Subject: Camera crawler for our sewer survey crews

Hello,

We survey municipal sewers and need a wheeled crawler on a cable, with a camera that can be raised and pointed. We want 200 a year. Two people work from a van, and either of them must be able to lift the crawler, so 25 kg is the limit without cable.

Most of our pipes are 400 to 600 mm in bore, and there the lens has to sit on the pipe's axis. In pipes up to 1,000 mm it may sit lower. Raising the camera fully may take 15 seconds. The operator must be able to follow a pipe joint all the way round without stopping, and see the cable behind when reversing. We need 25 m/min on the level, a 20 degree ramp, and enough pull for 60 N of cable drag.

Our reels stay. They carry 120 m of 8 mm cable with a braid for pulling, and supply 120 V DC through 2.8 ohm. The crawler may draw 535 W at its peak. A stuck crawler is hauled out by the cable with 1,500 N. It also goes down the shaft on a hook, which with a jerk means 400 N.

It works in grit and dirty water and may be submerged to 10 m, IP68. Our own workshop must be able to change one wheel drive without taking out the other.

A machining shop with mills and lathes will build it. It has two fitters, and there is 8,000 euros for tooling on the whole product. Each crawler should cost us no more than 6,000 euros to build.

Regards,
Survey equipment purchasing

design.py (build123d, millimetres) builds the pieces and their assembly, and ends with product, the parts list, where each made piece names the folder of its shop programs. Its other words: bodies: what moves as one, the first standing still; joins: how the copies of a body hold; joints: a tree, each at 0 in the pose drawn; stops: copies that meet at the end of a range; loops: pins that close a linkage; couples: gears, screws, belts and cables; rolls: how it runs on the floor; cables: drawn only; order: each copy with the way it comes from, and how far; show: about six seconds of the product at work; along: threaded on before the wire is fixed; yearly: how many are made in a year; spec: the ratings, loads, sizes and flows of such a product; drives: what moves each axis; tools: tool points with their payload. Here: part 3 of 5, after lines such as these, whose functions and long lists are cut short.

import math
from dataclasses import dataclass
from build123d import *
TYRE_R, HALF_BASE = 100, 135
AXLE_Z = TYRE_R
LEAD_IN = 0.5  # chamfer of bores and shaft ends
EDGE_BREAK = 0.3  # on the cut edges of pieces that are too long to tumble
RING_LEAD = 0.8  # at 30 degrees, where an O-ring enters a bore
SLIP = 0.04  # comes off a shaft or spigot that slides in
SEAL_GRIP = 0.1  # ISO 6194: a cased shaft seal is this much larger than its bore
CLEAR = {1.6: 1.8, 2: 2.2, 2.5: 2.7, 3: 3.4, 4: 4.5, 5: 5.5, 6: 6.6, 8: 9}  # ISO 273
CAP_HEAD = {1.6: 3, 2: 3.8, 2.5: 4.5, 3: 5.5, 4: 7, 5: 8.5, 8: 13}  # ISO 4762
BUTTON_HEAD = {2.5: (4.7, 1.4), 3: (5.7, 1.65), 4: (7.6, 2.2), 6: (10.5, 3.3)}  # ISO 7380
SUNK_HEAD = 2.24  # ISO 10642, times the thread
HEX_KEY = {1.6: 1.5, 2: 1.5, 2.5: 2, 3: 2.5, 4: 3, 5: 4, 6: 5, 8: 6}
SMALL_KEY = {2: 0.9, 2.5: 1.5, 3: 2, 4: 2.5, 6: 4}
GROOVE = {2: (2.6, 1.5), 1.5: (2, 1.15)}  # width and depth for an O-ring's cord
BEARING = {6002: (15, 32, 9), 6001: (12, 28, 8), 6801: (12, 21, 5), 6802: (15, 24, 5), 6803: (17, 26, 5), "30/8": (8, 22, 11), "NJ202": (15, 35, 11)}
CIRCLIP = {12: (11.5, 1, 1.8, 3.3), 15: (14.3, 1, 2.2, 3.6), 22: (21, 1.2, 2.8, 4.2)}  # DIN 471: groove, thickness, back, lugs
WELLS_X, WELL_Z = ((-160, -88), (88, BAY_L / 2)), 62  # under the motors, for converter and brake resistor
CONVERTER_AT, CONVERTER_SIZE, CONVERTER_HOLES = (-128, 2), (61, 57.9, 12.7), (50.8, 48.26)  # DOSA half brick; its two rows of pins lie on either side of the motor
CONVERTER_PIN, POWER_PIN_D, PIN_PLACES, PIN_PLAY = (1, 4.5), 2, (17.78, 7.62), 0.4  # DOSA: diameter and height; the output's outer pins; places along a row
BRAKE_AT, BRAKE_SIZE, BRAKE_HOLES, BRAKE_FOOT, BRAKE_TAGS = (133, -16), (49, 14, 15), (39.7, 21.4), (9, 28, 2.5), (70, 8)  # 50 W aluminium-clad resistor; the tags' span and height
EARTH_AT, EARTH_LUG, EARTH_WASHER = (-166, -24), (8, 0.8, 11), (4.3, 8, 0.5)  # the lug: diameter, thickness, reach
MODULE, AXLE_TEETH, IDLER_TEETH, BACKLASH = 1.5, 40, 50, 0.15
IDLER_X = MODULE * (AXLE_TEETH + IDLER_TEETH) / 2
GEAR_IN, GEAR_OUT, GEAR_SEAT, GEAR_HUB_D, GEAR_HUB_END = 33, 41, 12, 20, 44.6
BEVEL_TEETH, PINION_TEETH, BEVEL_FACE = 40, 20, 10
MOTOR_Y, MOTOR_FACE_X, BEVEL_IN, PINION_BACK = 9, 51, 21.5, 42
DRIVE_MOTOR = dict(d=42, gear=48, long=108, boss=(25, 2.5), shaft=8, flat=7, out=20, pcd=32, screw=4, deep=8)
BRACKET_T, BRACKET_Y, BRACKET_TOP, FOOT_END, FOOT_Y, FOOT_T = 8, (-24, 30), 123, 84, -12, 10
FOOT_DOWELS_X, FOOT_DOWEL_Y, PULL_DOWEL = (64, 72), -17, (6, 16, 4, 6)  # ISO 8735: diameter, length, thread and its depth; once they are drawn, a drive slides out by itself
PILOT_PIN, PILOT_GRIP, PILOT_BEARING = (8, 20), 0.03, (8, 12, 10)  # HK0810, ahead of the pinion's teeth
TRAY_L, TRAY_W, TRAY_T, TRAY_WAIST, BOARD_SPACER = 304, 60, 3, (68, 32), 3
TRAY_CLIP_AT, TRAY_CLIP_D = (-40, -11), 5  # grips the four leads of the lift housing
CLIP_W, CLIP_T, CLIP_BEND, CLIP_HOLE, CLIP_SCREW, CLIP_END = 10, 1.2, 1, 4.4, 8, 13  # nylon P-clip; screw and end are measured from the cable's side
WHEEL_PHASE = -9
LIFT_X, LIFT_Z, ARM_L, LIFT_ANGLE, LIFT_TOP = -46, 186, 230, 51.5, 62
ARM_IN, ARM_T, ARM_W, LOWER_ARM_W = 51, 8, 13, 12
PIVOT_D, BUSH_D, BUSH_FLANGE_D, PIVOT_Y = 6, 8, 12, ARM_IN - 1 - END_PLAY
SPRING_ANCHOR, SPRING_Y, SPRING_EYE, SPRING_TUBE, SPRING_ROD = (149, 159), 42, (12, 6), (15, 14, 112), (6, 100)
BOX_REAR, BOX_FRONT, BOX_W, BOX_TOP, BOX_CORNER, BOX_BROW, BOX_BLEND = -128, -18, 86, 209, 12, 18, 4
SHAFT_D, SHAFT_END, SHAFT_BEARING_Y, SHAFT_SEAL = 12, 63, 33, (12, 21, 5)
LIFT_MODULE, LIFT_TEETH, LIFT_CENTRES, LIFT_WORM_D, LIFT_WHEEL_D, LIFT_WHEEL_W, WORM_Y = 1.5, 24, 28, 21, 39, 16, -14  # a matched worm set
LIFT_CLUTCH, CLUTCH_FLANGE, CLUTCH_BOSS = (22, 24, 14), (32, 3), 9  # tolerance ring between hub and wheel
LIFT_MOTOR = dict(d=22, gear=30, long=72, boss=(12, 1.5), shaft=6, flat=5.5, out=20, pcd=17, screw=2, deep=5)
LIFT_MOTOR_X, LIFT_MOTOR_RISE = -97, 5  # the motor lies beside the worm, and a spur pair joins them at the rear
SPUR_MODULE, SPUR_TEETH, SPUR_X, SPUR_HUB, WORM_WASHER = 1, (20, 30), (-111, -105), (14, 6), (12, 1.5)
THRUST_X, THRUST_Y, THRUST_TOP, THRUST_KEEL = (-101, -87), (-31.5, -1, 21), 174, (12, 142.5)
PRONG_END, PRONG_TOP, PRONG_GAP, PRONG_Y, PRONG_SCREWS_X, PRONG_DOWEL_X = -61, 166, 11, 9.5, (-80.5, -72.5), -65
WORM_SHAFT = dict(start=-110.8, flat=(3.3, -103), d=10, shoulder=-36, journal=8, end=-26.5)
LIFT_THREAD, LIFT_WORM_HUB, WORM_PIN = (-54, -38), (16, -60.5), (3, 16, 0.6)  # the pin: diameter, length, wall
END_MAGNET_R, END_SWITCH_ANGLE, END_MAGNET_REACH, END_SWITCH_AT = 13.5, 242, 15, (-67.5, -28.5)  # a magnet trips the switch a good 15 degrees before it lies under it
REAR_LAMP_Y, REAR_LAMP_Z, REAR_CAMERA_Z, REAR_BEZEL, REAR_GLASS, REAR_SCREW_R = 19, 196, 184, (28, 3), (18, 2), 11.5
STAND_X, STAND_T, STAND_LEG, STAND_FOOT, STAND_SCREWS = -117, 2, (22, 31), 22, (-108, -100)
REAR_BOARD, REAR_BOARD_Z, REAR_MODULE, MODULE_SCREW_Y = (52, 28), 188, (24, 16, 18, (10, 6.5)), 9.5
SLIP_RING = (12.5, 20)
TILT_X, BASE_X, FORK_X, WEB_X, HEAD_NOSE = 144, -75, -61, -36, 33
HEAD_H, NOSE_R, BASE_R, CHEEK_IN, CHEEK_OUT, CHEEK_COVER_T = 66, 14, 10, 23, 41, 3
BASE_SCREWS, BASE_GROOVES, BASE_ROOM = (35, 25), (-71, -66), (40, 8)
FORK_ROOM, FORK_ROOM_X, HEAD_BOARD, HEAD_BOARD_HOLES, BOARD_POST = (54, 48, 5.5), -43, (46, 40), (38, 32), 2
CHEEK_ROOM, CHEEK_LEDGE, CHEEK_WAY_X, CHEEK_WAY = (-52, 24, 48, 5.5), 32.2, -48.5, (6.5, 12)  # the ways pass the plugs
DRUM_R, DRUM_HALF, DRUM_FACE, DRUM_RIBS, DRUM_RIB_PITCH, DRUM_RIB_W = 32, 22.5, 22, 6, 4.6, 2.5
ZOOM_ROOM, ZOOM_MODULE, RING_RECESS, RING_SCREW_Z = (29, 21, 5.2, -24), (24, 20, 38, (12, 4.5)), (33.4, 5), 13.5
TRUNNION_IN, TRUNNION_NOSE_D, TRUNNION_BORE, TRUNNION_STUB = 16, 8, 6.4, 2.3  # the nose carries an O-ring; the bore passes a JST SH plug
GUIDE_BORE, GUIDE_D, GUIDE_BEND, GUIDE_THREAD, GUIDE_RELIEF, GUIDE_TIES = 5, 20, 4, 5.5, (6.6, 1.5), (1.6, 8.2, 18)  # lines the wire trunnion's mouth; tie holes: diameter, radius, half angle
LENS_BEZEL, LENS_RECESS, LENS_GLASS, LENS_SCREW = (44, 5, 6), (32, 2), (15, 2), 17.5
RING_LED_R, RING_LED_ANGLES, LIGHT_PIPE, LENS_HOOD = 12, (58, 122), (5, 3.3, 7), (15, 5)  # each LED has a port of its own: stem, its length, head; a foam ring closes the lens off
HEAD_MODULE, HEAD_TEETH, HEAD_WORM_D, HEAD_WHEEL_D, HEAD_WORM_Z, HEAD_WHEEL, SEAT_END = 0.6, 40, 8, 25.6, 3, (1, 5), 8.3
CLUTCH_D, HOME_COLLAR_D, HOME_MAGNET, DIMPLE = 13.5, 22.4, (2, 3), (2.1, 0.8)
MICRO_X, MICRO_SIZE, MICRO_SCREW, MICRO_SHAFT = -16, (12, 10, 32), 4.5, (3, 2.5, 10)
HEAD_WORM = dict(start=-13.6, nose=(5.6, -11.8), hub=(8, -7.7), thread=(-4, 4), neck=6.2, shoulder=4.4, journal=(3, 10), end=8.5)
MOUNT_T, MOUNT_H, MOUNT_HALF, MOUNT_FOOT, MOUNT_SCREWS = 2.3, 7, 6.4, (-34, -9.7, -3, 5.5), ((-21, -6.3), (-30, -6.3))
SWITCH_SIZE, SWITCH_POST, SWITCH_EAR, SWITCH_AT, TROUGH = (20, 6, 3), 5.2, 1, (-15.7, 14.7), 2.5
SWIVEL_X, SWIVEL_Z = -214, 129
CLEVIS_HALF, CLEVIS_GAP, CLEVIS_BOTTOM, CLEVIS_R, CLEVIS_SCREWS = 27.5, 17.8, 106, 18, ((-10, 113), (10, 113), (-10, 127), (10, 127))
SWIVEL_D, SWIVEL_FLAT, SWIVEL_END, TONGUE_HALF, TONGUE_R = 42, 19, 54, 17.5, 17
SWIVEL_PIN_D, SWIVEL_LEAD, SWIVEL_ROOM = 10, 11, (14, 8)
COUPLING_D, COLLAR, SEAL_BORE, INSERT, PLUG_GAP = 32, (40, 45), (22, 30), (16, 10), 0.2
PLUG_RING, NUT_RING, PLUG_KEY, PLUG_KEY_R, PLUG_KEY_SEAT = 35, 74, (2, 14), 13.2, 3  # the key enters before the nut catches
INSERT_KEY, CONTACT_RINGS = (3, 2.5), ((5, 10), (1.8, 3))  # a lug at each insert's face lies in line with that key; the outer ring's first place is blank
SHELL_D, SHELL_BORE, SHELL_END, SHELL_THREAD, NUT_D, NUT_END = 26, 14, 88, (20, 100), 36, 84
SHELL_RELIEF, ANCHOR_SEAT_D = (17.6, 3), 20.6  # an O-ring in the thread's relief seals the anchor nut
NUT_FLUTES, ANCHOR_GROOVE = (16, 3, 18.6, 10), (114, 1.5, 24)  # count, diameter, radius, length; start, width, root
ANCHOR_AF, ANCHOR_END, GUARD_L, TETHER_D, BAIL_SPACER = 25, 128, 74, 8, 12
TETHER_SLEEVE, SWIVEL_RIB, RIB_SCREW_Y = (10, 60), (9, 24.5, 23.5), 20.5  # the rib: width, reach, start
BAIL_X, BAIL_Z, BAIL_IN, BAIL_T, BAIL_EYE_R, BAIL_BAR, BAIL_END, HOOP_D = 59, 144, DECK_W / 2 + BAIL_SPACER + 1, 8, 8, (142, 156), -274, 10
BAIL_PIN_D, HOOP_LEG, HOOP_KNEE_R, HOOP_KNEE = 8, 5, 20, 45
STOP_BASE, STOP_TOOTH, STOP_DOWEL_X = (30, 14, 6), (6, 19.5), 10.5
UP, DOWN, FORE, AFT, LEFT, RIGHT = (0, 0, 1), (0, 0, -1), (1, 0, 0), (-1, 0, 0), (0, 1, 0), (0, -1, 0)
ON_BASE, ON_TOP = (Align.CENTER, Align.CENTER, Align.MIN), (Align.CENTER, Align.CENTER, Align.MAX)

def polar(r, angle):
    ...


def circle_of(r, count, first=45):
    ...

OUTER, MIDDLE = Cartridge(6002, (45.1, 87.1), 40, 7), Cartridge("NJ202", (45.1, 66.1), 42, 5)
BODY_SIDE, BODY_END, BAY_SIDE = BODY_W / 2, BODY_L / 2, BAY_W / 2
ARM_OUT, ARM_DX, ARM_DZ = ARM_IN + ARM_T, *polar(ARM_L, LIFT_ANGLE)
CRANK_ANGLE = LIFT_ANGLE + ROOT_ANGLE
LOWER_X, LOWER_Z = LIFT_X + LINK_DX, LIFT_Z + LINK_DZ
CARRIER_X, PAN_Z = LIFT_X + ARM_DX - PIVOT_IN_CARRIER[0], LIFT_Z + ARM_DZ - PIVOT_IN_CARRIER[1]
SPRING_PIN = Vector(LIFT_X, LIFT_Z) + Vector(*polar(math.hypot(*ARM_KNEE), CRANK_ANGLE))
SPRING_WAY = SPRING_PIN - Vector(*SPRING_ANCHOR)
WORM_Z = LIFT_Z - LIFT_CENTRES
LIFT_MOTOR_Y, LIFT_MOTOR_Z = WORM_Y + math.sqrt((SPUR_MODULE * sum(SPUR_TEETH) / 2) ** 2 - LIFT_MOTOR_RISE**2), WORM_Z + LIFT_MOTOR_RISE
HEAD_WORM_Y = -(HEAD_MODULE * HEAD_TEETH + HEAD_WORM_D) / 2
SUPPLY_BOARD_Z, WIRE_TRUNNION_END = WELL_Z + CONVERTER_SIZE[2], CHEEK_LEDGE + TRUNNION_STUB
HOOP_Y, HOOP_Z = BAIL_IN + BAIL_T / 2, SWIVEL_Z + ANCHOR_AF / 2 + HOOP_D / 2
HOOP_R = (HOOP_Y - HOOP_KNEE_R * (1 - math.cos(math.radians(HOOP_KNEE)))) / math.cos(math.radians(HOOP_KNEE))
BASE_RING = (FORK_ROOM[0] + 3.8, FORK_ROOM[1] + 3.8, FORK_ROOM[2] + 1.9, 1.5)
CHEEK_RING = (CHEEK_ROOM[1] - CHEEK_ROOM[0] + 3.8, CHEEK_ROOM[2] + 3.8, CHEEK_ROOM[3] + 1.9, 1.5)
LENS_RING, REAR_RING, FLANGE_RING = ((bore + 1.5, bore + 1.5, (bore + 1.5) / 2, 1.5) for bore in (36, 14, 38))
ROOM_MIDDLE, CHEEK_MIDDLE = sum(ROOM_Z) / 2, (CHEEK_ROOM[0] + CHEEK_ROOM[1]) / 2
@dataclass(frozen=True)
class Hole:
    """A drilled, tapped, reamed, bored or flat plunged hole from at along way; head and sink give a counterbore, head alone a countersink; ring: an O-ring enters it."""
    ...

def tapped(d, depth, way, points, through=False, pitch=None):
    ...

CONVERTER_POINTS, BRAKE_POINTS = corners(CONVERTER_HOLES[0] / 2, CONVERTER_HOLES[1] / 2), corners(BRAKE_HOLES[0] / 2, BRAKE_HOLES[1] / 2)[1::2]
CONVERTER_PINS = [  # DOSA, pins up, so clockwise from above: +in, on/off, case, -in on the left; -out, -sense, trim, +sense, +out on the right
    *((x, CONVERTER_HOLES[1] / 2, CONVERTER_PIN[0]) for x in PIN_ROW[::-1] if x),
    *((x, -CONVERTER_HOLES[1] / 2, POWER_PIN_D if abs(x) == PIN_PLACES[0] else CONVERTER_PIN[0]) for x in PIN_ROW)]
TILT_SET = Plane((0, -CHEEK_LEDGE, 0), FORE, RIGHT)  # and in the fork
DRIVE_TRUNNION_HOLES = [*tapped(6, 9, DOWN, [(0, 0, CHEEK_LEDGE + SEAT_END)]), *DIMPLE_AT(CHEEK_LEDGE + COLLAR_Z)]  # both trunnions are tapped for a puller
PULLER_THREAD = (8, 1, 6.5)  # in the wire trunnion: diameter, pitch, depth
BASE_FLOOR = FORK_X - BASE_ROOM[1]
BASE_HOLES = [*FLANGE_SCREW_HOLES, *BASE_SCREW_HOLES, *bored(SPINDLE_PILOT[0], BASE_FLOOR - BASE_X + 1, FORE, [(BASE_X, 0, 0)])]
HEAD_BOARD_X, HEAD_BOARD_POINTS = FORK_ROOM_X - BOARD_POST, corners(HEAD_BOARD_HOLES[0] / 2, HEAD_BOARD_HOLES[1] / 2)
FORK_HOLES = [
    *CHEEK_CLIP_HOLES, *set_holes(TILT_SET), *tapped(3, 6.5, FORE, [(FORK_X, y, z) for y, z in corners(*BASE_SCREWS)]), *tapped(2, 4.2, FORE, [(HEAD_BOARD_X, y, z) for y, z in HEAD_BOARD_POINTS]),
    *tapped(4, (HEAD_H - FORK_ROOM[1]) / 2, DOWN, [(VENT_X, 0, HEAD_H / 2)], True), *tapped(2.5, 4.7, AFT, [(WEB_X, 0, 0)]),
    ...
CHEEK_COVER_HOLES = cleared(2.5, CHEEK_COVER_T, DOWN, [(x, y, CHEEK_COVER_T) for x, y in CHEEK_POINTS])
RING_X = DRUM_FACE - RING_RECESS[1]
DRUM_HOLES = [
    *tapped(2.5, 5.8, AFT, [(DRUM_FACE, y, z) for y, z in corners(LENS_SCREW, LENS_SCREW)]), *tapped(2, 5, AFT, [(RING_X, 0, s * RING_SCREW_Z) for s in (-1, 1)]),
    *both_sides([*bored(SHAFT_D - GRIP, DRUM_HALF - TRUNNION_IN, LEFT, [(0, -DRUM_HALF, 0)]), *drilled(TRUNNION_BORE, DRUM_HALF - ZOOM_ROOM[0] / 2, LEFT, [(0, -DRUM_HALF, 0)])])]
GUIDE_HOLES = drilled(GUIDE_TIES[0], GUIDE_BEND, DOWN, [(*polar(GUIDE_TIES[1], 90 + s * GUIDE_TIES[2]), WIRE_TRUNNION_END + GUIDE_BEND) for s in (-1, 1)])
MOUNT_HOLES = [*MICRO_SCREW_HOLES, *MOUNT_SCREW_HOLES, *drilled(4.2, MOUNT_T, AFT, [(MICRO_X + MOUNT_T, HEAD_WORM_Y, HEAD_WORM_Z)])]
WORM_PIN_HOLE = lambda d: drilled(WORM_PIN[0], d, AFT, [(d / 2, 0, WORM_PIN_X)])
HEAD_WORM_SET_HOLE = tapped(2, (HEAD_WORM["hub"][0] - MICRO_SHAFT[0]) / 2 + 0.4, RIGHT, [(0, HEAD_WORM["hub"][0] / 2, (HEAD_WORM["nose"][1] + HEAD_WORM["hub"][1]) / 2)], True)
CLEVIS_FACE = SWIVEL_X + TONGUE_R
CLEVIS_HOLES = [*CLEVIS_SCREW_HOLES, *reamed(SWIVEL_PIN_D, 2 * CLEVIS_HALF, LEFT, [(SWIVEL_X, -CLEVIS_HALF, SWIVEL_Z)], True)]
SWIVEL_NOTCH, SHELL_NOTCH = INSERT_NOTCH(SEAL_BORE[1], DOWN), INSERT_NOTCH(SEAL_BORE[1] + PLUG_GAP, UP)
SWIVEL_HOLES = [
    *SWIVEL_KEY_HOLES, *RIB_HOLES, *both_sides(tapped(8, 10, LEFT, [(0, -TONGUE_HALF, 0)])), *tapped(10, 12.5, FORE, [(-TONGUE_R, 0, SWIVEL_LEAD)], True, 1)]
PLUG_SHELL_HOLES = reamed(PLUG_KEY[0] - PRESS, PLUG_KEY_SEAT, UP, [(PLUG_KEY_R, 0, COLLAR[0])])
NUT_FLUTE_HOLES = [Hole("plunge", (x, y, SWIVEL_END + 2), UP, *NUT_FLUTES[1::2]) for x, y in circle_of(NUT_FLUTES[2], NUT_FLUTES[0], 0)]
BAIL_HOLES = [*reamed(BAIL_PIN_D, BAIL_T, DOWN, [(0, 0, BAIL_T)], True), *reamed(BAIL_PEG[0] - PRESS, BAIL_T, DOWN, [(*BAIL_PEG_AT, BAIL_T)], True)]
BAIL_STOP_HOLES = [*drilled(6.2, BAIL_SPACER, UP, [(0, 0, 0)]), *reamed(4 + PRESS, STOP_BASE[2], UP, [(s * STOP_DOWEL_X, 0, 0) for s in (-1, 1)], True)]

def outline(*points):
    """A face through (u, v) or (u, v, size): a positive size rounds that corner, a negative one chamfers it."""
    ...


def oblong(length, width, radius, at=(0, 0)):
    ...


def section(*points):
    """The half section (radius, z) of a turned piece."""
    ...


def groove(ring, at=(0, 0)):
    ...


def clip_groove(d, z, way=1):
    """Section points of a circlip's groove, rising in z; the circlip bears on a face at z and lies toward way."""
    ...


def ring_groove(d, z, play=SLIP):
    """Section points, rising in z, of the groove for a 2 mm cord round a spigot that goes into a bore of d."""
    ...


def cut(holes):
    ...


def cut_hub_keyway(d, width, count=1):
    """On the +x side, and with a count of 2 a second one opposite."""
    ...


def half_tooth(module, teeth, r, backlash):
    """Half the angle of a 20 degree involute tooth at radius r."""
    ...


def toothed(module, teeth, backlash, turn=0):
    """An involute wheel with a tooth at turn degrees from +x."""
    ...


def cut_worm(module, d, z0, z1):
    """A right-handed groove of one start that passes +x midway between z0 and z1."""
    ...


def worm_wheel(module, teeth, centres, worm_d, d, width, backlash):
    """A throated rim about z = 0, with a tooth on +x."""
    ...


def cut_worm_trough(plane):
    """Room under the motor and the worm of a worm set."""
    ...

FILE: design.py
def make_motor_mount():
    back, near, far, high = MOUNT_FOOT
    with BuildPart() as mount:
        with Locations((MICRO_X, HEAD_WORM_Y - MOUNT_HALF, 0)):
            Box(MOUNT_T, far - HEAD_WORM_Y + MOUNT_HALF, MOUNT_H, align=Align.MIN)
        with Locations((back, near, 0)):
            Box(MICRO_X - back, far - near, high, align=Align.MIN)
        with Locations((MICRO_X - 1.6, near, 0)):  # relief for the motor's corner
            Cylinder(1.6, high, align=ON_BASE, mode=Mode.SUBTRACT)
        cut(MOUNT_HOLES)
    return mount.part


# ---------------------------------------------------------------- camera head
def make_head_base():
    with BuildPart() as base:
        with BuildSketch(Plane.YZ.offset(BASE_X)):
            RectangleRounded(2 * CHEEK_OUT, HEAD_H, BASE_R)
        extrude(amount=FORK_X - BASE_X)
        chamfer(base.edges().group_by(Axis.X)[0], 1.5)
        for x in BASE_GROOVES:
            with BuildSketch(Plane.YZ.offset(x)):
                Rectangle(3 * CHEEK_OUT, 2 * HEAD_H)
                RectangleRounded(2 * CHEEK_OUT - 2, HEAD_H - 2, BASE_R - 1, mode=Mode.SUBTRACT)
            extrude(amount=2, mode=Mode.SUBTRACT)
        with BuildSketch(Plane.YZ.offset(BASE_FLOOR)):
            Circle(BASE_ROOM[0] / 2)
        extrude(amount=BASE_ROOM[1], mode=Mode.SUBTRACT)
        extrude(Plane.YZ.offset(BASE_X) * groove(FLANGE_RING), GROOVE[1.5][1], dir=FORE, mode=Mode.SUBTRACT)
        cut(BASE_HOLES)
    return base.part


def cheek_outline():
    return outline((FORK_X, -HEAD_H / 2), (HEAD_NOSE, -HEAD_H / 2, NOSE_R), (HEAD_NOSE, HEAD_H / 2, NOSE_R), (FORK_X, HEAD_H / 2))


def make_fork():
    x0, x1, high, corner = CHEEK_ROOM
    with BuildPart() as fork:
        with BuildSketch(Plane.XZ):
            add(cheek_outline())
        extrude(amount=CHEEK_OUT, both=True)
        with Locations((WEB_X, 0, 0)):
            Box(3 * HEAD_NOSE, 2 * CHEEK_IN, HEAD_H, align=(Align.MIN, Align.CENTER, Align.CENTER), mode=Mode.SUBTRACT)
        with BuildSketch(Plane.YZ.offset(FORK_X)):
            RectangleRounded(*FORK_ROOM)
        extrude(amount=HEAD_BOARD_X - FORK_X, mode=Mode.SUBTRACT)
        with BuildSketch(Plane.YZ.offset(HEAD_BOARD_X)):  # relief behind the board, between its two seats
            add(oblong(HEAD_BOARD_HOLES[0] - 7, FORK_ROOM[1], FORK_ROOM[2]))
        extrude(amount=BOARD_POST, mode=Mode.SUBTRACT)
        extrude(Plane.YZ.offset(FORK_X) * groove(BASE_RING), GROOVE[1.5][1], dir=FORE, mode=Mode.SUBTRACT)
        for s in (-1, 1):
            face = Plane.XZ.offset(-s * CHEEK_OUT)
            extrude(face * oblong(x1 - x0, high, corner, (CHEEK_MIDDLE, 0)), CHEEK_OUT - CHEEK_LEDGE, dir=(0, -s, 0), mode=Mode.SUBTRACT)
            extrude(face * oblong(*CHEEK_WAY, CHEEK_WAY[0] / 2, (CHEEK_WAY_X, 0)), CHEEK_OUT - FORK_ROOM[0] / 2, dir=(0, -s, 0), mode=Mode.SUBTRACT)
            extrude(face * groove(CHEEK_RING, (CHEEK_MIDDLE, 0)), GROOVE[1.5][1], dir=(0, -s, 0), mode=Mode.SUBTRACT)
        cut_worm_trough(TILT_SET)
        cut(FORK_HOLES)
    return fork.part


def make_cheek_cover():
    with BuildPart() as cover:
        extrude(cheek_outline(), CHEEK_COVER_T, dir=UP)
        chamfer(cover.edges().group_by(Axis.Z)[-1], 1)
        cut(CHEEK_COVER_HOLES)
    return cover.part


DRUM_SLOT_L = 2 * DRUM_HALF - 14
DRUM_SLOTS = [(x, round(math.sqrt(DRUM_R**2 - x**2) - 2.5, 1)) for x in (DRUM_RIB_PITCH * (k - 1) for k in range(DRUM_RIBS))]


def make_drum():
    wide, high, corner, floor = ZOOM_ROOM
    with BuildPart() as drum:
        with BuildSketch(Plane.XZ):
            Circle(DRUM_R)
            with Locations((DRUM_FACE, 0)):
                Rectangle(DRUM_R, 2 * DRUM_R, align=(Align.MIN, Align.CENTER), mode=Mode.SUBTRACT)
        extrude(amount=DRUM_HALF, both=True)
        for x, root in DRUM_SLOTS:  # between the cooling ribs, above and below
            for s in (-1, 1):
                extrude(Pos(x, 0, s * root) * oblong(DRUM_RIB_W, DRUM_SLOT_L, DRUM_RIB_W / 2), 5, dir=(0, 0, s), mode=Mode.SUBTRACT)
        with BuildSketch(Plane.YZ.offset(floor)):
            RectangleRounded(wide, high, corner)
        extrude(amount=DRUM_FACE - floor, mode=Mode.SUBTRACT)
        with BuildSketch(Plane.YZ.offset(RING_X)):
            Circle(RING_RECESS[0] / 2)
        extrude(amount=RING_RECESS[1], mode=Mode.SUBTRACT)
        extrude(Plane.YZ.offset(DRUM_FACE) * groove(LENS_RING), GROOVE[1.5][1], dir=AFT, mode=Mode.SUBTRACT)
        cut(DRUM_HOLES)
    return drum.part


TRUNNION_STEP = TRUNNION_IN + GROOVE[1.5][1]
TRUNNION_NOSE = [(TRUNNION_NOSE_D / 2, TRUNNION_IN), (TRUNNION_NOSE_D / 2, TRUNNION_STEP), (SHAFT_D / 2, TRUNNION_STEP, -0.3)]


def make_drive_trunnion():
    end = CHEEK_LEDGE + SEAT_END
    with BuildPart() as trunnion:
        revolve(section((0, TRUNNION_IN), *TRUNNION_NOSE, (SHAFT_D / 2, end, -LEAD_IN), (0, end)), Axis.Z)
        cut(DRIVE_TRUNNION_HOLES)
    return trunnion.part


def make_wire_trunnion():
    bore, end, (thread, pitch, deep) = TRUNNION_BORE / 2, WIRE_TRUNNION_END, PULLER_THREAD
    core = (thread - pitch) / 2
    with BuildPart() as trunnion:
        revolve(section((bore, TRUNNION_IN, -0.3), *TRUNNION_NOSE, *clip_groove(SHAFT_D, CHEEK_LEDGE), (SHAFT_D / 2, end, -0.3),
                        (thread / 2, end), (thread / 2, end - deep), (core, end - deep), (core, end - deep - 2), (bore, end - deep - 2)), Axis.Z)
    return trunnion.part


def make_wire_guide():
    bore, thread, seat, (relief, wide) = GUIDE_BORE / 2, PULLER_THREAD[0] / 2, WIRE_TRUNNION_END, GUIDE_RELIEF
    start, top = seat - GUIDE_THREAD, seat + GUIDE_BEND
    with BuildPart() as guide:  # covers the puller thread and turns with the drum; the leads pass before their contacts go into the plugs, and are laced to its rim
        revolve(section(
            (bore, start, -0.3), (thread, start, -0.6), (thread, seat - wide), (relief / 2, seat - wide), (relief / 2, seat), (GUIDE_D / 2, seat), (GUIDE_D / 2, top, 1), (bore, top, GUIDE_BEND)), Axis.Z)
        cut(GUIDE_HOLES)
    return guide.part


# ---------------------------------------------------------------- tether end and bail
def make_clevis():
    rear, top = SWIVEL_X - CLEVIS_R, SWIVEL_Z + CLEVIS_R
    with BuildPart() as clevis:
        with BuildSketch(Plane.XZ):
            add(outline((-BODY_END, CLEVIS_BOTTOM), (-BODY_END, top), (rear, top, CLEVIS_R), (rear, SWIVEL_Z - CLEVIS_R, CLEVIS_R), (CLEVIS_FACE - 8, SWIVEL_Z - CLEVIS_R, 7), (CLEVIS_FACE, CLEVIS_BOTTOM)))
        extrude(amount=CLEVIS_HALF, both=True)
        with Locations((CLEVIS_FACE, 0, SWIVEL_Z)):
            Box(3 * CLEVIS_R, 2 * CLEVIS_GAP, 3 * CLEVIS_R, align=(Align.MAX, Align.CENTER, Align.CENTER), mode=Mode.SUBTRACT)
        cut(CLEVIS_HOLES)
    return clevis.part


def barrel_outline():
    """Round, with a flat above and below and a rib on each side."""
    width, reach, _ = SWIVEL_RIB
    with BuildSketch() as barrel:
        Circle(SWIVEL_D / 2)
        Rectangle(2 * SWIVEL_FLAT, 2 * SWIVEL_D, mode=Mode.INTERSECT)
        RectangleRounded(width, 2 * reach, 1)
        fillet([v for v in barrel.vertices() if abs(abs(v.X) - width / 2) < 0.01 and abs(v.Y) < SWIVEL_D / 2], 3.2)
    return barrel.sketch


def make_swivel():
    r, thread, (seal, floor), (insert, long), (room, deep) = SWIVEL_D / 2, COUPLING_D / 2, SEAL_BORE, INSERT, SWIVEL_ROOM
    with BuildPart() as swivel:  # along z from the pivot; +x is up in the product
        with BuildSketch(Plane.XZ):  # the tongue; the square lower corner of its nose is the stop
            add(outline((-TONGUE_R, SWIVEL_RIB[2]), (-TONGUE_R, -TONGUE_R), (TONGUE_R, -TONGUE_R, TONGUE_R), (TONGUE_R, SWIVEL_RIB[2])))
        extrude(amount=TONGUE_HALF, both=True)
        Cylinder(r, 2 * SWIVEL_END, mode=Mode.INTERSECT)
        extrude(Pos(0, 0, SWIVEL_RIB[2]) * barrel_outline(), SWIVEL_END - SWIVEL_RIB[2], dir=UP)
        revolve(section(
            (0, SWIVEL_END), (thread, SWIVEL_END), (thread, COLLAR[1]), (thread + 0.2, COLLAR[1]), (thread + 0.2, COLLAR[0]), (seal / 2 + RING_LEAD, COLLAR[0]),
            (seal / 2, COLLAR[0] - RING_LEAD * math.sqrt(3)), (seal / 2, floor), (insert / 2, floor), (insert / 2, floor - long), (room / 2, floor - long), (room / 2, deep),
            (0, deep - room / 2 * math.tan(math.radians(20)))), Axis.Z, mode=Mode.SUBTRACT)
        cut(SWIVEL_HOLES + SWIVEL_NOTCH)
    return swivel.part


def make_plug_shell():
    seal, start, (insert, long), (thread, end), play = SEAL_BORE[0], SEAL_BORE[1] + PLUG_GAP, INSERT, SHELL_THREAD, 0.1
    spigot, r = (seal - SLIP) / 2, (SHELL_D - play) / 2
    with BuildPart() as shell:
        revolve(section(
            (insert / 2, start), (spigot, start, -LEAD_IN), *ring_groove(seal, PLUG_RING), (spigot, COLLAR[0]), (15, COLLAR[0]), (15, COLLAR[1]), (r, COLLAR[1]),
            *ring_groove(SHELL_D, NUT_RING, play), (r, SHELL_END, -LEAD_IN),
            (SHELL_RELIEF[0] / 2, SHELL_END), (SHELL_RELIEF[0] / 2, SHELL_END + SHELL_RELIEF[1]), (thread / 2, SHELL_END + SHELL_RELIEF[1]), (thread / 2, end, -1), (SHELL_BORE / 2, end), (SHELL_BORE / 2, start + long), (insert / 2, start + long)), Axis.Z)
        cut(PLUG_SHELL_HOLES + SHELL_NOTCH)
    return shell.part


def make_coupling_nut():
    r, bore = COUPLING_D / 2, SHELL_D / 2
    with BuildPart() as nut:  # a fluted band is its grip; an O-ring in its bore keeps it from shaking loose
        revolve(section(
            (bore, COLLAR[1]), (r, COLLAR[1], -1), (r, SWIVEL_END - 1), (r - 1.2, SWIVEL_END - 1), (r - 1.2, SWIVEL_END + 2), (NUT_D / 2, SWIVEL_END + 2, -LEAD_IN), (NUT_D / 2, NUT_END - 8),
            (NUT_D / 2 - 3, NUT_END), (bore, NUT_END, -LEAD_IN)), Axis.Z)
        cut(NUT_FLUTE_HOLES)
    return nut.part


def make_anchor_nut():
    (thread, end), (start, wide, root) = SHELL_THREAD, ANCHOR_GROOVE
    with BuildPart() as nut:  # the tether's aramid braid is potted in the cone, from its open end, before the nut goes on the shell
        revolve(section(
            (thread / 2, SHELL_END + SHELL_RELIEF[1]), (ANCHOR_SEAT_D / 2, SHELL_END + SHELL_RELIEF[1]), (ANCHOR_SEAT_D / 2, SHELL_END, -0.6), (14.5, SHELL_END, -1.5), (14.5, ANCHOR_END, -1.5), (8, ANCHOR_END), (8, ANCHOR_END - 8.5), (7.25, ANCHOR_END - 8.5), (7.25, ANCHOR_END - 12), (4.5, ANCHOR_END - 12),
            (4.5, ANCHOR_END - 14), (8.5, end + 3), (thread / 2 + 0.2, end + 3), (thread / 2 + 0.2, end), (thread / 2, end)), Axis.Z)
        with BuildSketch(Plane.XY.offset(SHELL_END)):
            RegularPolygon(ANCHOR_AF / 2, 6, major_radius=False)
        extrude(amount=ANCHOR_END - SHELL_END, mode=Mode.INTERSECT)
        revolve(section((root / 2, start), (root, start), (root, start + wide), (root / 2, start + wide)), Axis.Z, mode=Mode.SUBTRACT)
    return nut.part


def bail_bar_outline():
    """About the pivot."""
    end, (low, high), tip, r = BAIL_END - BAIL_X, (z - BAIL_Z for z in BAIL_BAR), HOOP_Z - BAIL_Z, BAIL_EYE_R
    return outline(
        (r, -r, r), (r, r, r), (-15, r, 30), (-75, high, 100), (end + 30, high, 30), (end, tip + HOOP_D / 2), (end, tip - HOOP_D / 2), (-60, low, 100), (-12, -r, 30))


def make_bail_bar():
    with BuildPart() as bar:
        extrude(bail_bar_outline(), BAIL_T, dir=UP)
        chamfer(bar.faces().filter_by(Plane.XY).edges(), EDGE_BREAK)  # taken off by the polishing belt
        cut(BAIL_HOLES)
    return bar.part


def make_bail_stop():
    (length, width, high), (tooth, top) = STOP_BASE, STOP_TOOTH
    with BuildPart() as stop:  # spaces the bail from the deck; the bail's peg meets the tooth, which stands clear of the lower arm
        with BuildSketch():
            RectangleRounded(length, width, 3)
        extrude(amount=high)
        with BuildSketch(Plane.XY.offset(high)):
            add(outline(
                (-width / 2, -width / 2, 3), (width / 2, -width / 2, 3), (width / 2, width / 2 - 3), (tooth / 2, width / 2 + 1, 4), (tooth / 2, top, 1),
                (-tooth / 2, top, 1), (-tooth / 2, width / 2 + 1, 4), (-width / 2, width / 2 - 3)))
        extrude(amount=BAIL_SPACER - high)
        cut(BAIL_STOP_HOLES)
    return stop.part


def make_hoop():
    with BuildPart() as hoop:
        with BuildLine() as path:
            leg = Line((0, -HOOP_Y), (-HOOP_LEG, -HOOP_Y))
            knee = JernArc(leg @ 1, leg % 1, HOOP_KNEE_R, -HOOP_KNEE)
            bow = JernArc(knee @ 1, knee % 1, HOOP_R, 2 * HOOP_KNEE - 180)
            knee = JernArc(bow @ 1, bow % 1, HOOP_KNEE_R, -HOOP_KNEE)
            Line(knee @ 1, (0, HOOP_Y))
        with BuildSketch(Plane((0, -HOOP_Y, 0), z_dir=AFT)):
            Circle(HOOP_D / 2)
        sweep(path=path.wire())
    return hoop.part


# ---------------------------------------------------------------- bought parts
def turned(*points):
    with BuildPart() as part:
        revolve(section(*points), Axis.Z)
    return part.part


def screw(d, length, head, key, top, deep):
    with BuildPart() as part:
        revolve(section((0, -length), (d / 2, -length, -0.12 * d), *head, (0, top)), Axis.Z)
        with BuildSketch(Plane.XY.offset(top)):
            RegularPolygon(key / 2, 6, major_radius=False)
        extrude(amount=-deep, mode=Mode.SUBTRACT)
    return part.part


def make_cap_screw(d, length):
    return screw(d, length, [(d / 2, 0), (CAP_HEAD[d] / 2, 0), (CAP_HEAD[d] / 2, d, -0.1 * d)], HEX_KEY[d], d, 0.55 * d)


def make_button_screw(d, length):
    wide, high = BUTTON_HEAD[d]
    return screw(d, length, [(d / 2, 0), (wide / 2, 0), (wide / 2, 0.15 * high), (0.38 * wide, 0.75 * high, 0.3 * wide), (0.21 * wide, high)], SMALL_KEY[d], high, 0.6 * high)


def make_sunk_screw(d, length):
    return screw(d, length, [(d / 2, (1 - SUNK_HEAD) * d / 2), (SUNK_HEAD * d / 2, 0)], SMALL_KEY[d], 0, 0.44 * d)


def make_set_screw(d, length):
    return screw(d, length, [(d / 2, 0)], {2: 0.9, 3: 1.5, 4: 2}[d], 0, 0.38 * length)


def make_shoulder_screw(d, shoulder, thread, length):
    """Low head; the shoulder's end lies on z = 0, and it is 0.2 over its nominal length."""
    r, head, top = d / 2 - 0.02, 0.8 * d, shoulder + 0.2 + 0.4 * d
    return screw(thread, length, [(thread / 2, 0), (r, 0), (r, shoulder + 0.2), (head, shoulder + 0.2), (head, top, -0.4)], d / 2, top, 0.4 * d)


def make_sleeve(bore, d, length):
    return turned((bore / 2, 0), (d / 2, 0), (d / 2, length), (bore / 2, length))


def make_disc(d, t):
    return turned((0, 0), (d / 2, 0), (d / 2, t), (0, t))


def make_dowel(d, length):
    return turned((0, 0), (d / 2, 0, -0.1 * d), (d / 2, length, -0.1 * d), (0, length))


def make_pull_dowel():
    d, length, thread, deep = PULL_DOWEL
    with BuildPart() as dowel:
        add(make_dowel(d, length))
        cut(tapped(thread, deep, DOWN, [(0, 0, length)]))
    return dowel.part


def make_spring_pin():
    """About its middle; the slot lies toward +x."""
    d, length, wall = WORM_PIN
    with BuildPart() as pin:
        Cylinder(d / 2, length)
        chamfer(pin.edges().filter_by(GeomType.CIRCLE), wall, wall / 2)
        Cylinder(d / 2 - wall, length, mode=Mode.SUBTRACT)
        Box(d, 0.12 * d, length, align=(Align.MIN, Align.CENTER, Align.CENTER), mode=Mode.SUBTRACT)
    return pin.part


CLIP_HEIGHT = 2 * CLIP_T + 0.2


def make_p_clip(d):
    """It stands on z = 0; the cable runs along y over the origin, and the screw lies toward +x."""
    r, bend, end, leg = (d + CLIP_T) / 2, CLIP_BEND + CLIP_T / 2, d / 2 + CLIP_END, CLIP_HEIGHT - CLIP_T / 2
    fall = math.degrees(math.asin((r + CLIP_T / 2 - leg - bend) / (r + bend)))
    knee = polar(r + bend, fall)[0]
    with BuildPart() as clip:
        with BuildLine(Plane.XZ) as path:
            Line((end, CLIP_T / 2), (0, CLIP_T / 2))
            CenterArc((0, r + CLIP_T / 2), r, -90, -270 - fall)
            CenterArc((knee, leg + bend), bend, 180 - fall, 90 + fall)
            Line((knee, leg), (end, leg))
        with BuildSketch(Plane((end, 0, CLIP_T / 2), LEFT, AFT)):
            Rectangle(CLIP_W, CLIP_T)
        sweep(path=path.line)
        with Locations((d / 2 + CLIP_SCREW, 0)):
            Cylinder(CLIP_HOLE / 2, CLIP_W, mode=Mode.SUBTRACT)
        fillet(clip.edges().filter_by(Axis.Z).group_by(Axis.X)[-1], 0.4 * CLIP_W)
    return clip.part


def make_bush():
    return turned((PIVOT_D / 2, -3), (BUSH_D / 2, -3, -0.4), (BUSH_D / 2, 0), (BUSH_FLANGE_D / 2, 0), (BUSH_FLANGE_D / 2, 1), (PIVOT_D / 2, 1))


def make_inner_ring(number):
    bore, d, wide = BEARING[number]
    r = (bore + 0.32 * (d - bore)) / 2
    return turned((bore / 2, 0, -0.3), (r, 0), (r, wide), (bore / 2, wide, -0.3))


def make_outer_ring(number):
    bore, d, wide = BEARING[number]
    r = (bore + 0.32 * (d - bore)) / 2 + 0.05
    return turned((r, 0), (d / 2, 0, -0.3), (d / 2, wide, -0.3), (r, wide))


def make_lip_seal(d, outer, wide):
    """The open side, with the lip, faces +z."""
    r, h = d / 2, (outer - d) / 2
    shape = [(0.93, 0), (1, 0.1), (1, 0.9), (0.93, 1), (0.74, 1), (0.74, 0.28), (0.42, 0.28), (0.42, 0.9), (0.28, 0.95), (0, 0.72), (0.24, 0.28), (0.26, 0)]
    return turned(*[(r + a * h, b * wide) for a, b in shape])

def make_twin_seal(d, outer, wide):
    """Two lips back to back: one holds the water out, the other the gas in."""
    r, h = d / 2, (outer + SEAL_GRIP - d) / 2
    half = [(1, 0.42), (0.93, 0.5), (0.74, 0.5), (0.74, 0.12), (0.4, 0.12), (0.32, 0.46), (0.14, 0.46), (0, 0.34), (0.2, 0.08)]
    return turned(*[(r + a * h, (0.5 + s * b) * wide) for s in (1, -1) for a, b in half[::s]])


def make_x_ring(d, cord):
    """Four lips; its middle plane is z = 0."""
    r, lobe = (d + cord) / 2 - 0.12, 0.2 * cord
    with BuildPart() as ring:
        with BuildSketch(Plane.XZ):
            with Locations((r, 0)):
                Rectangle(0.76 * cord, 0.76 * cord)
                with GridLocations(cord - 2 * lobe, cord - 2 * lobe, 2, 2):
                    Circle(lobe)
        revolve(axis=Axis.Z)
    return ring.part


def make_o_ring(bore, cord):
    with BuildPart() as ring:
        Torus((bore + cord) / 2, cord / 2)
    return ring.part


def make_face_ring(length, width, radius, cord):
    """An O-ring as it lies in its groove in the face z = 0."""
    z = cord / 2 - GROOVE[cord][1]
    with BuildPart() as ring:
        if length == width == 2 * radius:
            with Locations((0, 0, z)):
                Torus(radius, cord / 2)
        else:
            path = Pos(0, 0, z) * oblong(length, width, radius).outer_wire()
            with BuildSketch(Plane(path @ 0, z_dir=path % 0)):
                Circle(cord / 2)
            sweep(path=path)
    return ring.part


def make_circlip(d):
    root, t, back, lug = CIRCLIP[d]
    r, gap = root / 2, 0.22 * d
    with BuildPart() as ring:
        with BuildSketch():
            with Locations((0.2 * back, 0)):
                Circle(r + 0.8 * back)
            with Locations((-0.6 * r, 0)):
                Rectangle(r + lug, gap + 2 * lug, align=(Align.MAX, Align.CENTER))
            Circle(r + lug, mode=Mode.INTERSECT)
            Circle(r, mode=Mode.SUBTRACT)
            Rectangle(2 * d, gap, align=(Align.MAX, Align.CENTER), mode=Mode.SUBTRACT)
            with Locations(*[(-math.sqrt((r + lug / 2) ** 2 - ((gap + lug) / 2) ** 2), s * (gap + lug) / 2) for s in (-1, 1)]):
                Circle(0.2 * lug, mode=Mode.SUBTRACT)
        extrude(amount=t)
    return ring.part


def make_key(width, length):
    with BuildPart() as key:
        extrude(oblong(length, width, width / 2), width, dir=UP)
    return key.part


def make_gear_motor(m):
    """The face lies on z = 0 and the shaft points to +z."""
    r, (boss, high), bore = m["d"] / 2, m["boss"], m["shaft"] / 2 + 0.03
    with BuildPart() as motor:
        revolve(section(
            (0, -m["long"]), (r - 1, -m["long"], -1), (r - 1, 10 - m["long"]), (r - 0.3, 10 - m["long"]), (r - 0.3, -m["gear"]), (r, -m["gear"]), (r, 0, -0.3),
            (boss / 2, 0), (boss / 2, high), (bore, high), (bore, -m["deep"]), (0, -m["deep"])), Axis.Z)
        with Locations(*circle_of(m["pcd"] / 2, 4)):
            Cylinder(m["screw"] / 2, m["deep"], align=ON_TOP, mode=Mode.SUBTRACT)
    return motor.part


def make_motor_shaft(d, flat, out, inside, start):
    with BuildPart() as shaft:
        revolve(section((0, -inside), (d / 2 - 0.005, -inside), (d / 2 - 0.005, out, -0.2), (0, out)), Axis.Z)
        with Locations((0, flat - d / 2, start)):
            Box(d, d, out, align=(Align.CENTER, Align.MIN, Align.MIN), mode=Mode.SUBTRACT)
    return shaft.part


def make_micro_motor():
    wide, thick, long = MICRO_SIZE
    with BuildPart() as motor:
        Box(wide, thick, 9, align=ON_TOP)
        with BuildSketch(Plane.XY.offset(-9)):
            Circle(wide / 2)
            Rectangle(wide + 1, thick, mode=Mode.INTERSECT)
        extrude(amount=-17)
        with Locations((0, 0, -26)):  # encoder board and magnet
            Box(wide, thick, 1, align=ON_TOP)
            Cylinder(3.8, long - 26, align=ON_TOP)
        Cylinder(2, 0.8, align=ON_BASE)
        Cylinder(MICRO_SHAFT[0] / 2 + 0.03, 8, mode=Mode.SUBTRACT)
        with Locations((-MICRO_SCREW, 0, 0), (MICRO_SCREW, 0, 0)):
            Cylinder(0.8, 2.2, align=ON_TOP, mode=Mode.SUBTRACT)
    return motor.part


def bevel(teeth, mate, heart, first):
    """A straight bevel gear with its apex at the origin; heart: section points from the back of the rim to its front; a gap lies at first degrees."""
    cone, pitch_r = math.atan2(teeth, mate), MODULE * teeth / 2
    reach, out, up = pitch_r / math.sin(cone), Vector(math.sin(cone), 0, math.cos(cone)), Vector(math.cos(cone), 0, -math.sin(cone))
    spot = lambda h, k=1: (out * reach + up * h * MODULE) * k
    toe, virtual = 1 - BEVEL_FACE / reach, teeth / math.cos(cone)
    flank = []
    for h in (-1.25, -0.6, 0, 0.55, 1.2):
        r = MODULE * (virtual / 2 + h)
        angle = math.pi / virtual - math.radians(half_tooth(MODULE, virtual, r, 1.5 * BACKLASH))
        flank.append((h + (r * math.cos(angle) - r) / MODULE, r * math.sin(angle)))
    ends = [Wire.make_polygon([spot(h, k) + Vector(0, s * w * k, 0) for s in (1, -1) for h, w in flank[::s]]) for k in (toe - 0.05, 1.05)]
    rim = [(p.X, p.Z) for p in (spot(-2.4, toe), spot(1, toe), spot(1), spot(-2.4))]
    with BuildPart() as gear:
        revolve(section(*rim, *heart(rim[-1], rim[0])), Axis.Z)
        with PolarLocations(0, teeth, first):
            add(Solid.make_loft(ends, ruled=True), mode=Mode.SUBTRACT)
    return gear.part


def make_bevel_gear():
    back, front, bore = GEAR_IN - MOTOR_Y, BEVEL_IN - MOTOR_Y, GEAR_SEAT / 2 + 0.01
    with BuildPart() as gear:
        add(bevel(BEVEL_TEETH, PINION_TEETH, lambda heel, toe: [(12, heel[1]), (12, back), (bore, back), (bore, front), (toe[0] - 1, front)], 180 / BEVEL_TEETH))
        cut_hub_keyway(GEAR_SEAT, 4, 2)
    return gear.part


PINION_SET_HOLE = tapped(4, 6.5, RIGHT, [(0, 10, PINION_BACK - 4.5)], True)


def make_bevel_pinion():
    bore, seat, step = DRIVE_MOTOR["shaft"] / 2, (PILOT_PIN[0] - PILOT_GRIP) / 2, MOTOR_FACE_X - DRIVE_MOTOR["out"] - 1
    with BuildPart() as gear:
        add(bevel(PINION_TEETH, BEVEL_TEETH, lambda heel, toe: [(10, heel[1]), (10, PINION_BACK), (bore, PINION_BACK), (bore, step), (seat, step), (seat, toe[1])], 0))
        with Locations((0, DRIVE_MOTOR["flat"] - bore, step)):  # D bore
            Box(5.4, 1.2, PINION_BACK - step, align=(Align.CENTER, Align.MIN, Align.MIN))
        cut(PINION_SET_HOLE)
    return gear.part


def spur(teeth, hub, span, bore, flat):
    """A wheel of the lift's spur pair, with a hub over span and a flat, on +y, in the bore under its teeth."""
    with BuildPart() as gear:
        extrude(Pos(0, 0, SPUR_X[0]) * toothed(SPUR_MODULE, teeth, 0.1), SPUR_X[1] - SPUR_X[0], dir=UP)
        with Locations((0, 0, span[0])):
            Cylinder(hub / 2, span[1] - span[0], align=ON_BASE)
        with Locations((0, 0, SPUR_X[0])):
            Cylinder(bore / 2 + 0.01, 4 * SPUR_HUB[1], mode=Mode.SUBTRACT)
        with Locations((0, flat + 0.01, SPUR_X[0])):
            Box(bore, 1, SPUR_X[1] - SPUR_X[0], align=(Align.CENTER, Align.MIN, Align.MIN))
    return gear.part


SPUR_SET_HOLE = tapped(3, SPUR_HUB[0] / 2 - 2.5, RIGHT, [(0, SPUR_HUB[0] / 2, SPUR_X[0] - SPUR_HUB[1] / 2)], True)


def make_lift_pinion():
    d = LIFT_MOTOR["shaft"]
    with BuildPart() as pinion:
        add(spur(SPUR_TEETH[0], SPUR_HUB[0], (SPUR_X[0] - SPUR_HUB[1], SPUR_X[0]), d, LIFT_MOTOR["flat"] - d / 2))
        cut(SPUR_SET_HOLE)
    return pinion.part


def make_lift_gear():
    return spur(SPUR_TEETH[1], WORM_WASHER[0], (SPUR_X[1], THRUST_X[0]), BEARING["30/8"][0], WORM_SHAFT["flat"][0])


def make_lift_wheel():
    half, (hub, bore, wide) = LIFT_WHEEL_W / 2, LIFT_CLUTCH
    lip = (hub + SLIP) / 2
    with BuildPart() as wheel:
        add(worm_wheel(LIFT_MODULE, LIFT_TEETH, LIFT_CENTRES, LIFT_WORM_D, LIFT_WHEEL_D, LIFT_WHEEL_W, 0.05))
        revolve(section((0, -half), (bore / 2 + 0.3, -half), (bore / 2, 0.3 - half), (bore / 2, wide - half), (lip, wide - half), (lip, half), (0, half)), Axis.Z, mode=Mode.SUBTRACT)
    return wheel.part


def make_lift_worm():
    (z0, z1), (hub, start), tip, bore = LIFT_THREAD, LIFT_WORM_HUB, LIFT_WORM_D / 2 + LIFT_MODULE, WORM_SHAFT["d"] / 2
    with BuildPart() as worm:
        revolve(section((bore, start, -0.3), (hub / 2, start, -0.3), (hub / 2, z0), (tip, z0, -1), (tip, z1, -1), (bore, z1, -0.3)), Axis.Z)
        cut_worm(LIFT_MODULE, LIFT_WORM_D, z0, z1)
        cut(WORM_PIN_HOLE(hub))
    return worm.part


def make_head_wheel():
    (z0, z1), lip, bore = HEAD_WHEEL, (SHAFT_D + SLIP) / 2, CLUTCH_D / 2
    with BuildPart() as wheel:  # it rides on a tolerance ring, which slips before a hand or a knock can break a tooth
        add(Pos(0, 0, HEAD_WORM_Z) * worm_wheel(HEAD_MODULE, HEAD_TEETH, -HEAD_WORM_Y, HEAD_WORM_D, HEAD_WHEEL_D, z1 - z0, 0.03))
        Cylinder(7.4, z0, align=ON_BASE)
        revolve(section((0, 0), (lip, 0), (lip, z0), (bore, z0), (bore, z1 - 0.3), (bore + 0.3, z1), (0, z1)), Axis.Z, mode=Mode.SUBTRACT)
    return wheel.part


def make_head_worm():
    w, tip, bore = HEAD_WORM, HEAD_WORM_D / 2 + HEAD_MODULE, MICRO_SHAFT[0] / 2
    (z0, z1), (nose, hub_start), (hub, hub_end), neck = w["thread"], w["nose"], w["hub"], w["neck"] / 2
    with BuildPart() as worm:  # nose and shoulder pass its thrust to the motor mount and the steady; a dowel in its bore is the journal
        revolve(section(
            (bore, w["start"], -0.3), (nose / 2, w["start"]), (nose / 2, hub_start), (hub / 2, hub_start, -0.3), (hub / 2, hub_end), (neck, hub_end), (neck, z0), (tip, z0), (tip, z1, -0.6),
            (neck, z1), (neck, w["shoulder"]), (bore, w["shoulder"], -0.3)), Axis.Z)
        cut_worm(HEAD_MODULE, HEAD_WORM_D, z0, z1)
        cut(HEAD_WORM_SET_HOLE)
    return worm.part


def spring_eye(way):
    with BuildPart() as eye:
        Cylinder(SPRING_EYE[0] / 2, SPRING_EYE[1])
        with Locations((way * SPRING_TUBE[1] / 2, 0, 0)):
            Box(SPRING_TUBE[1], 0.75 * SPRING_EYE[0], SPRING_EYE[1])
        Cylinder(PIVOT_D / 2 + 0.05, SPRING_EYE[1], mode=Mode.SUBTRACT)
    return eye.part


def make_spring_tube():
    d, start, end = SPRING_TUBE
    with BuildPart() as tube:
        revolve(outline((start, 0), (start, d / 2, 3), (end, d / 2, 1.5), (end, SPRING_ROD[0] / 2 + 0.05), (start + 4, SPRING_ROD[0] / 2 + 0.05), (start + 4, 0)), Axis.X)
        add(spring_eye(1))
    return tube.part


def make_spring_rod():
    d, length = SPRING_ROD
    with BuildPart() as rod:
        revolve(outline((-length, 0), (-length, d / 2), (-SPRING_TUBE[1] - 1, d / 2), (-SPRING_TUBE[1] - 1, 0)), Axis.X)
    return rod.part


def make_spring_end():
    with BuildPart() as end:
        revolve(outline((-SPRING_TUBE[1] - 1, 0), (-SPRING_TUBE[1] - 1, 5), (-8, 5), (-8, 0)), Axis.X)
        add(spring_eye(-1))
    return end.part


def fitting(thread, length, across, high, top, bore):
    """A hexagon on z = 0 with its thread below and the section points of top above."""
    with BuildPart() as part:
        revolve(section((bore / 2, -length), (thread / 2, -length, -0.6), (thread / 2, high), *top), Axis.Z)
        with BuildSketch():
            RegularPolygon(across / 2, 6, major_radius=False)
            if bore:
                Circle(bore / 2, mode=Mode.SUBTRACT)
        extrude(amount=high)
    return part.part


def make_gland():
    return fitting(16, 6, 18, 5, [(8.7, 5), (8.7, 21, 5), (TETHER_D / 2, 21)], TETHER_D)


def make_tether_guard():
    coils = [p for z in range(28, GUARD_L - 6, 3) for p in ((7, z), (7, z + 2), (6.2, z + 2.5))]
    return fitting(16, 6, 18, 6, [(7.6, 6), (7.6, 10), (9.5, 10), (9.5, 24, 3), (6.2, 24), *coils, (7.4, GUARD_L - 4), (7.4, GUARD_L, 1), (TETHER_D / 2, GUARD_L)], TETHER_D)


def make_penetrator():
    return fitting(10, 10, 14, 5, [(4.5, 5), (3.25, 6)], 6.5)


def make_fill_valve():
    return fitting(8, 6, 12, 2.5, [(5, 2.5), (5, 6, 1.5), (0, 6)], 0)


CONTACTS = [*circle_of(*CONTACT_RINGS[0], 0)[1:], *circle_of(*CONTACT_RINGS[1], 0)]


def insert_body(align):
    """Its face lies on z = 0."""
    with BuildPart() as body:
        Cylinder((INSERT[0] - SLIP) / 2, INSERT[1], align=align)
        with Locations((INSERT[0] / 2, 0)):
            Cylinder((INSERT_KEY[0] - SLIP) / 2, INSERT_KEY[1], align=align)
    return body.part


def make_socket_insert():
    with BuildPart() as insert:  # on the tether, the live side; a cone leads each pin in
        add(insert_body(ON_BASE))
        cut([Hole("plunge", (x, y, 0), UP, 1.04, 5, head=1.8) for x, y in CONTACTS])
    return insert.part


def make_pin_insert():
    with BuildPart() as insert:  # on the crawler, deep in the swivel
        add(insert_body(ON_TOP))
        with Locations(*CONTACTS):
            add(turned((0, 0), (0.5, 0), (0.5, 4, -0.3), (0, 4)))
    return insert.part


def make_potting():
    """Round the tether, in the anchor nut's cone."""
    r, start = TETHER_D / 2, SHELL_THREAD[1] + 3
    return turned((r, start), (8.5, start), (4.5, ANCHOR_END - 14), (4.5, ANCHOR_END - 12), (7.25, ANCHOR_END - 12), (7.25, ANCHOR_END - 6.5), (r, ANCHOR_END - 6.5))


def make_slip_ring():
    d, long = SLIP_RING
    return turned((0, -4), (2.5, -4), (2.5, 0), (d / 2 - 0.02, 0), (d / 2 - 0.02, long), (d / 2 + 2, long), (d / 2 + 2, long + 1.5), (0, long + 1.5))


def make_converter():
    high = CONVERTER_SIZE[2]
    with BuildPart() as brick:
        extrude(oblong(*CONVERTER_SIZE[:2], 1.5), high, dir=UP)
        with Locations(*CONVERTER_POINTS):
            Cylinder(CLEAR[3] / 2, high, align=ON_BASE, mode=Mode.SUBTRACT)
        for x, y, d in CONVERTER_PINS:
            with Locations((x, y, high)):
                Cylinder(d / 2, CONVERTER_PIN[1], align=ON_BASE)
    return brick.part


def make_brake_resistor():
    (length, width, high), (foot, span, thick), (tags, tag_z) = BRAKE_SIZE, BRAKE_FOOT, BRAKE_TAGS
    with BuildPart() as resistor:
        with BuildSketch(Plane.YZ):
            add(outline((-width / 2, 0), (width / 2, 0), (width / 2, high, 4), (-width / 2, high, 4)))
        extrude(amount=length / 2, both=True)
        with BuildSketch():
            with Locations(*((x, math.copysign(span / 4, y)) for x, y in BRAKE_POINTS)):
                Rectangle(foot, span / 2)
            with Locations(*BRAKE_POINTS):
                Circle(1.6, mode=Mode.SUBTRACT)
        extrude(amount=thick)
        with Locations((0, 0, tag_z)):
            Cylinder(1, tags, rotation=(0, 90, 0))
    return resistor.part


def make_light_pipe():
    """The underside of its head lies on z = 0."""
    stem, long, head = (LIGHT_PIPE[0] - 0.05) / 2, LIGHT_PIPE[1], (LIGHT_PIPE[2] - 0.05) / 2
    return turned((0, -long), (stem, -long, -0.2), (stem, 0), (head, 0), (head, LENS_GLASS[1]), (0, LENS_GLASS[1]))


def make_earth_lug():
    d, thick, reach = EARTH_LUG
    with BuildPart() as lug:
        Cylinder(d / 2, thick, align=ON_BASE)
        Box(3.4, reach, thick, align=(Align.CENTER, Align.MIN, Align.MIN))
        with BuildSketch(Plane.XZ.offset(-reach)):  # crimp barrel
            with Locations((0, 1.7)):
                Circle(1.8)
        extrude(amount=5)
        Cylinder(EARTH_WASHER[0] / 2, thick, align=ON_BASE, mode=Mode.SUBTRACT)
    return lug.part


def make_camera(width, height, long, lens):
    """The seat lies on z = 0 and the lens looks along +z."""
    with BuildPart() as camera:
        extrude(oblong(width, height, 4.5), long, dir=DOWN)
        Cylinder(lens[0] / 2, lens[1], align=ON_BASE)
        with Locations((-MODULE_SCREW_Y, 0), (MODULE_SCREW_Y, 0)):
            Cylinder(1, 6, align=ON_TOP, mode=Mode.SUBTRACT)
    return camera.part


def make_hall_switch():
    length, width, high = SWITCH_SIZE
    with BuildPart() as switch:
        Cylinder(2.5, SWITCH_POST, align=ON_BASE)
        with Locations((length / 2 - 3, 0, SWITCH_POST)):
            Box(length, width, high, align=ON_BASE)
        with Locations((0, 0, SWITCH_POST + SWITCH_EAR)):  # the screw's head lies below the top
            Box(6, width, high, align=ON_BASE, mode=Mode.SUBTRACT)
        Cylinder(CLEAR[2] / 2, 2 * (SWITCH_POST + high), mode=Mode.SUBTRACT)
    return switch.part


def make_pad(length, width, high, radius):
    with BuildPart() as pad:
        extrude(oblong(length, width, radius), high, dir=UP)
    return pad.part


# ---------------------------------------------------------------- places
def frame(origin, x_dir, z_dir):
    return Location(Plane(origin, x_dir, z_dir))


def out(z):
    return Pos(0, 0, z)


def across(x, z):
    """A frame on the centre plane whose z points to the right side."""
    return frame((x, 0, z), FORE, RIGHT)


def pivot(x, z, y, outward=1):
    """The seats of a pivot screw on the right and on the left side."""
    return [frame((x, s * y, z), FORE, (0, s * outward, 0)) for s in (-1, 1)]


def fitted(holes):
    """The floors of these holes, facing their mouths."""
    return [Location(Plane(Vector(h.at) + Vector(h.way) * h.depth, z_dir=-Vector(h.way))) for h in holes]


def set_screw_seat(hole, shaft, length):
    """The top of a set screw whose tip lies at shaft from the axis."""
    mouth, way = Vector(hole.at), Vector(hole.way)
    return Location(Plane(mouth + way * (-mouth.dot(way) - shaft - length), z_dir=-way))


FLIP = Rot(180, 0, 0)
SIDES = [Location(), Rot(0, 0, 180)]  # right, left: the left drive train is the right one turned round
OUTER_AXLES = [side * across(x, AXLE_Z) for side in SIDES for x in (-HALF_BASE, HALF_BASE)]
MIDDLE_AXLES = [side * across(0, AXLE_Z) for side in SIDES]
AXLES, WHEELS = OUTER_AXLES + MIDDLE_AXLES, [p * Rot(0, 0, WHEEL_PHASE) for p in OUTER_AXLES]
CARTRIDGES = [*((p, OUTER) for p in OUTER_AXLES), *((p, MIDDLE) for p in MIDDLE_AXLES)]
BALL_BEARINGS = [p * out(z) for p, c in CARTRIDGES for z, number in zip(c.bearings, (c.inner, 6002)) if number == 6002]
TRAY, CONVERTER, BRAKE = out(BRACKET_TOP), Pos(*CONVERTER_AT, WELL_Z), Pos(*BRAKE_AT, WELL_Z)
TRAY_CLIP, SUPPLY_BOARD = TRAY * frame((*TRAY_CLIP_AT, TRAY_T), LEFT, UP), Pos(*CONVERTER_AT, SUPPLY_BOARD_Z)
IDLERS = [side * across(x, AXLE_Z) for side in SIDES for x in (-IDLER_X, IDLER_X)]
MOTOR_BRACKETS = SIDES[::-1]
DRIVE_MOTORS = [p * frame((MOTOR_FACE_X, MOTOR_Y, AXLE_Z), RIGHT, AFT) for p in MOTOR_BRACKETS]
PINIONS = [p * frame((0, MOTOR_Y, AXLE_Z), LEFT, FORE) for p in MOTOR_BRACKETS]

CRANK = across(LIFT_X, LIFT_Z) * Rot(0, 0, CRANK_ANGLE)
CRANKS, LIFT_WHEEL = [CRANK, CRANK * FLIP], CRANK * out(-WORM_Y)
WORM_LINE = frame((0, WORM_Y, WORM_Z), LEFT, FORE)
WORM_TURN, SPUR_LINE = -(CRANK_ANGLE + 90) * LIFT_TEETH, math.degrees(math.atan2(WORM_Y - LIFT_MOTOR_Y, LIFT_MOTOR_RISE))
LIFT_WORM_AT = frame((0, WORM_Y, WORM_Z), UP, FORE) * Rot(0, 0, WORM_TURN)
LIFT_PINION_AT = frame((0, LIFT_MOTOR_Y, LIFT_MOTOR_Z), UP, FORE) * Rot(0, 0, SPUR_LINE + 180 + (180 - (WORM_TURN - SPUR_LINE) * SPUR_TEETH[1]) / SPUR_TEETH[0])
LIFT_MOTOR_AT, RETAINER = frame((LIFT_MOTOR_X, LIFT_MOTOR_Y, LIFT_MOTOR_Z), RIGHT, AFT), frame((THRUST_X[0], WORM_Y, WORM_Z), RIGHT, AFT)
END_SWITCH = Pos(*END_SWITCH_AT, PRONG_TOP)
REAR_WINDOW, REAR_LENS = frame((BOX_REAR, 0, REAR_CAMERA_Z), RIGHT, AFT), frame((STAND_X, 0, REAR_CAMERA_Z), RIGHT, AFT)
ARM_PLANES = (ARM_IN, -ARM_OUT)
UPPER_TIP, LOWER_TIP = (LIFT_X + ARM_DX, LIFT_Z + ARM_DZ), (LOWER_X + ARM_DX, LOWER_Z + ARM_DZ)
ARM_PIVOTS = [p for spot in ((LOWER_X, LOWER_Z), LOWER_TIP, UPPER_TIP) for p in pivot(*spot, PIVOT_Y)]
SPRING_TURN = Rot(0, 0, math.degrees(math.atan2(SPRING_WAY.Y, SPRING_WAY.X)))
SPRING_ENDS = [across(SPRING_PIN.X, SPRING_PIN.Y) * out(s * SPRING_Y) * SPRING_TURN for s in (1, -1)]
SPRING_PINS = pivot(SPRING_PIN.X, SPRING_PIN.Y, ARM_IN, -1)

CARRIER = Pos(CARRIER_X, 0, PAN_Z)
HEAD = CARRIER * Pos(TILT_X, 0, 0)
NECK, SPINDLE = CARRIER * frame((0, 0, 0), LEFT, FORE), CARRIER * frame((0, 0, 0), DOWN, FORE)
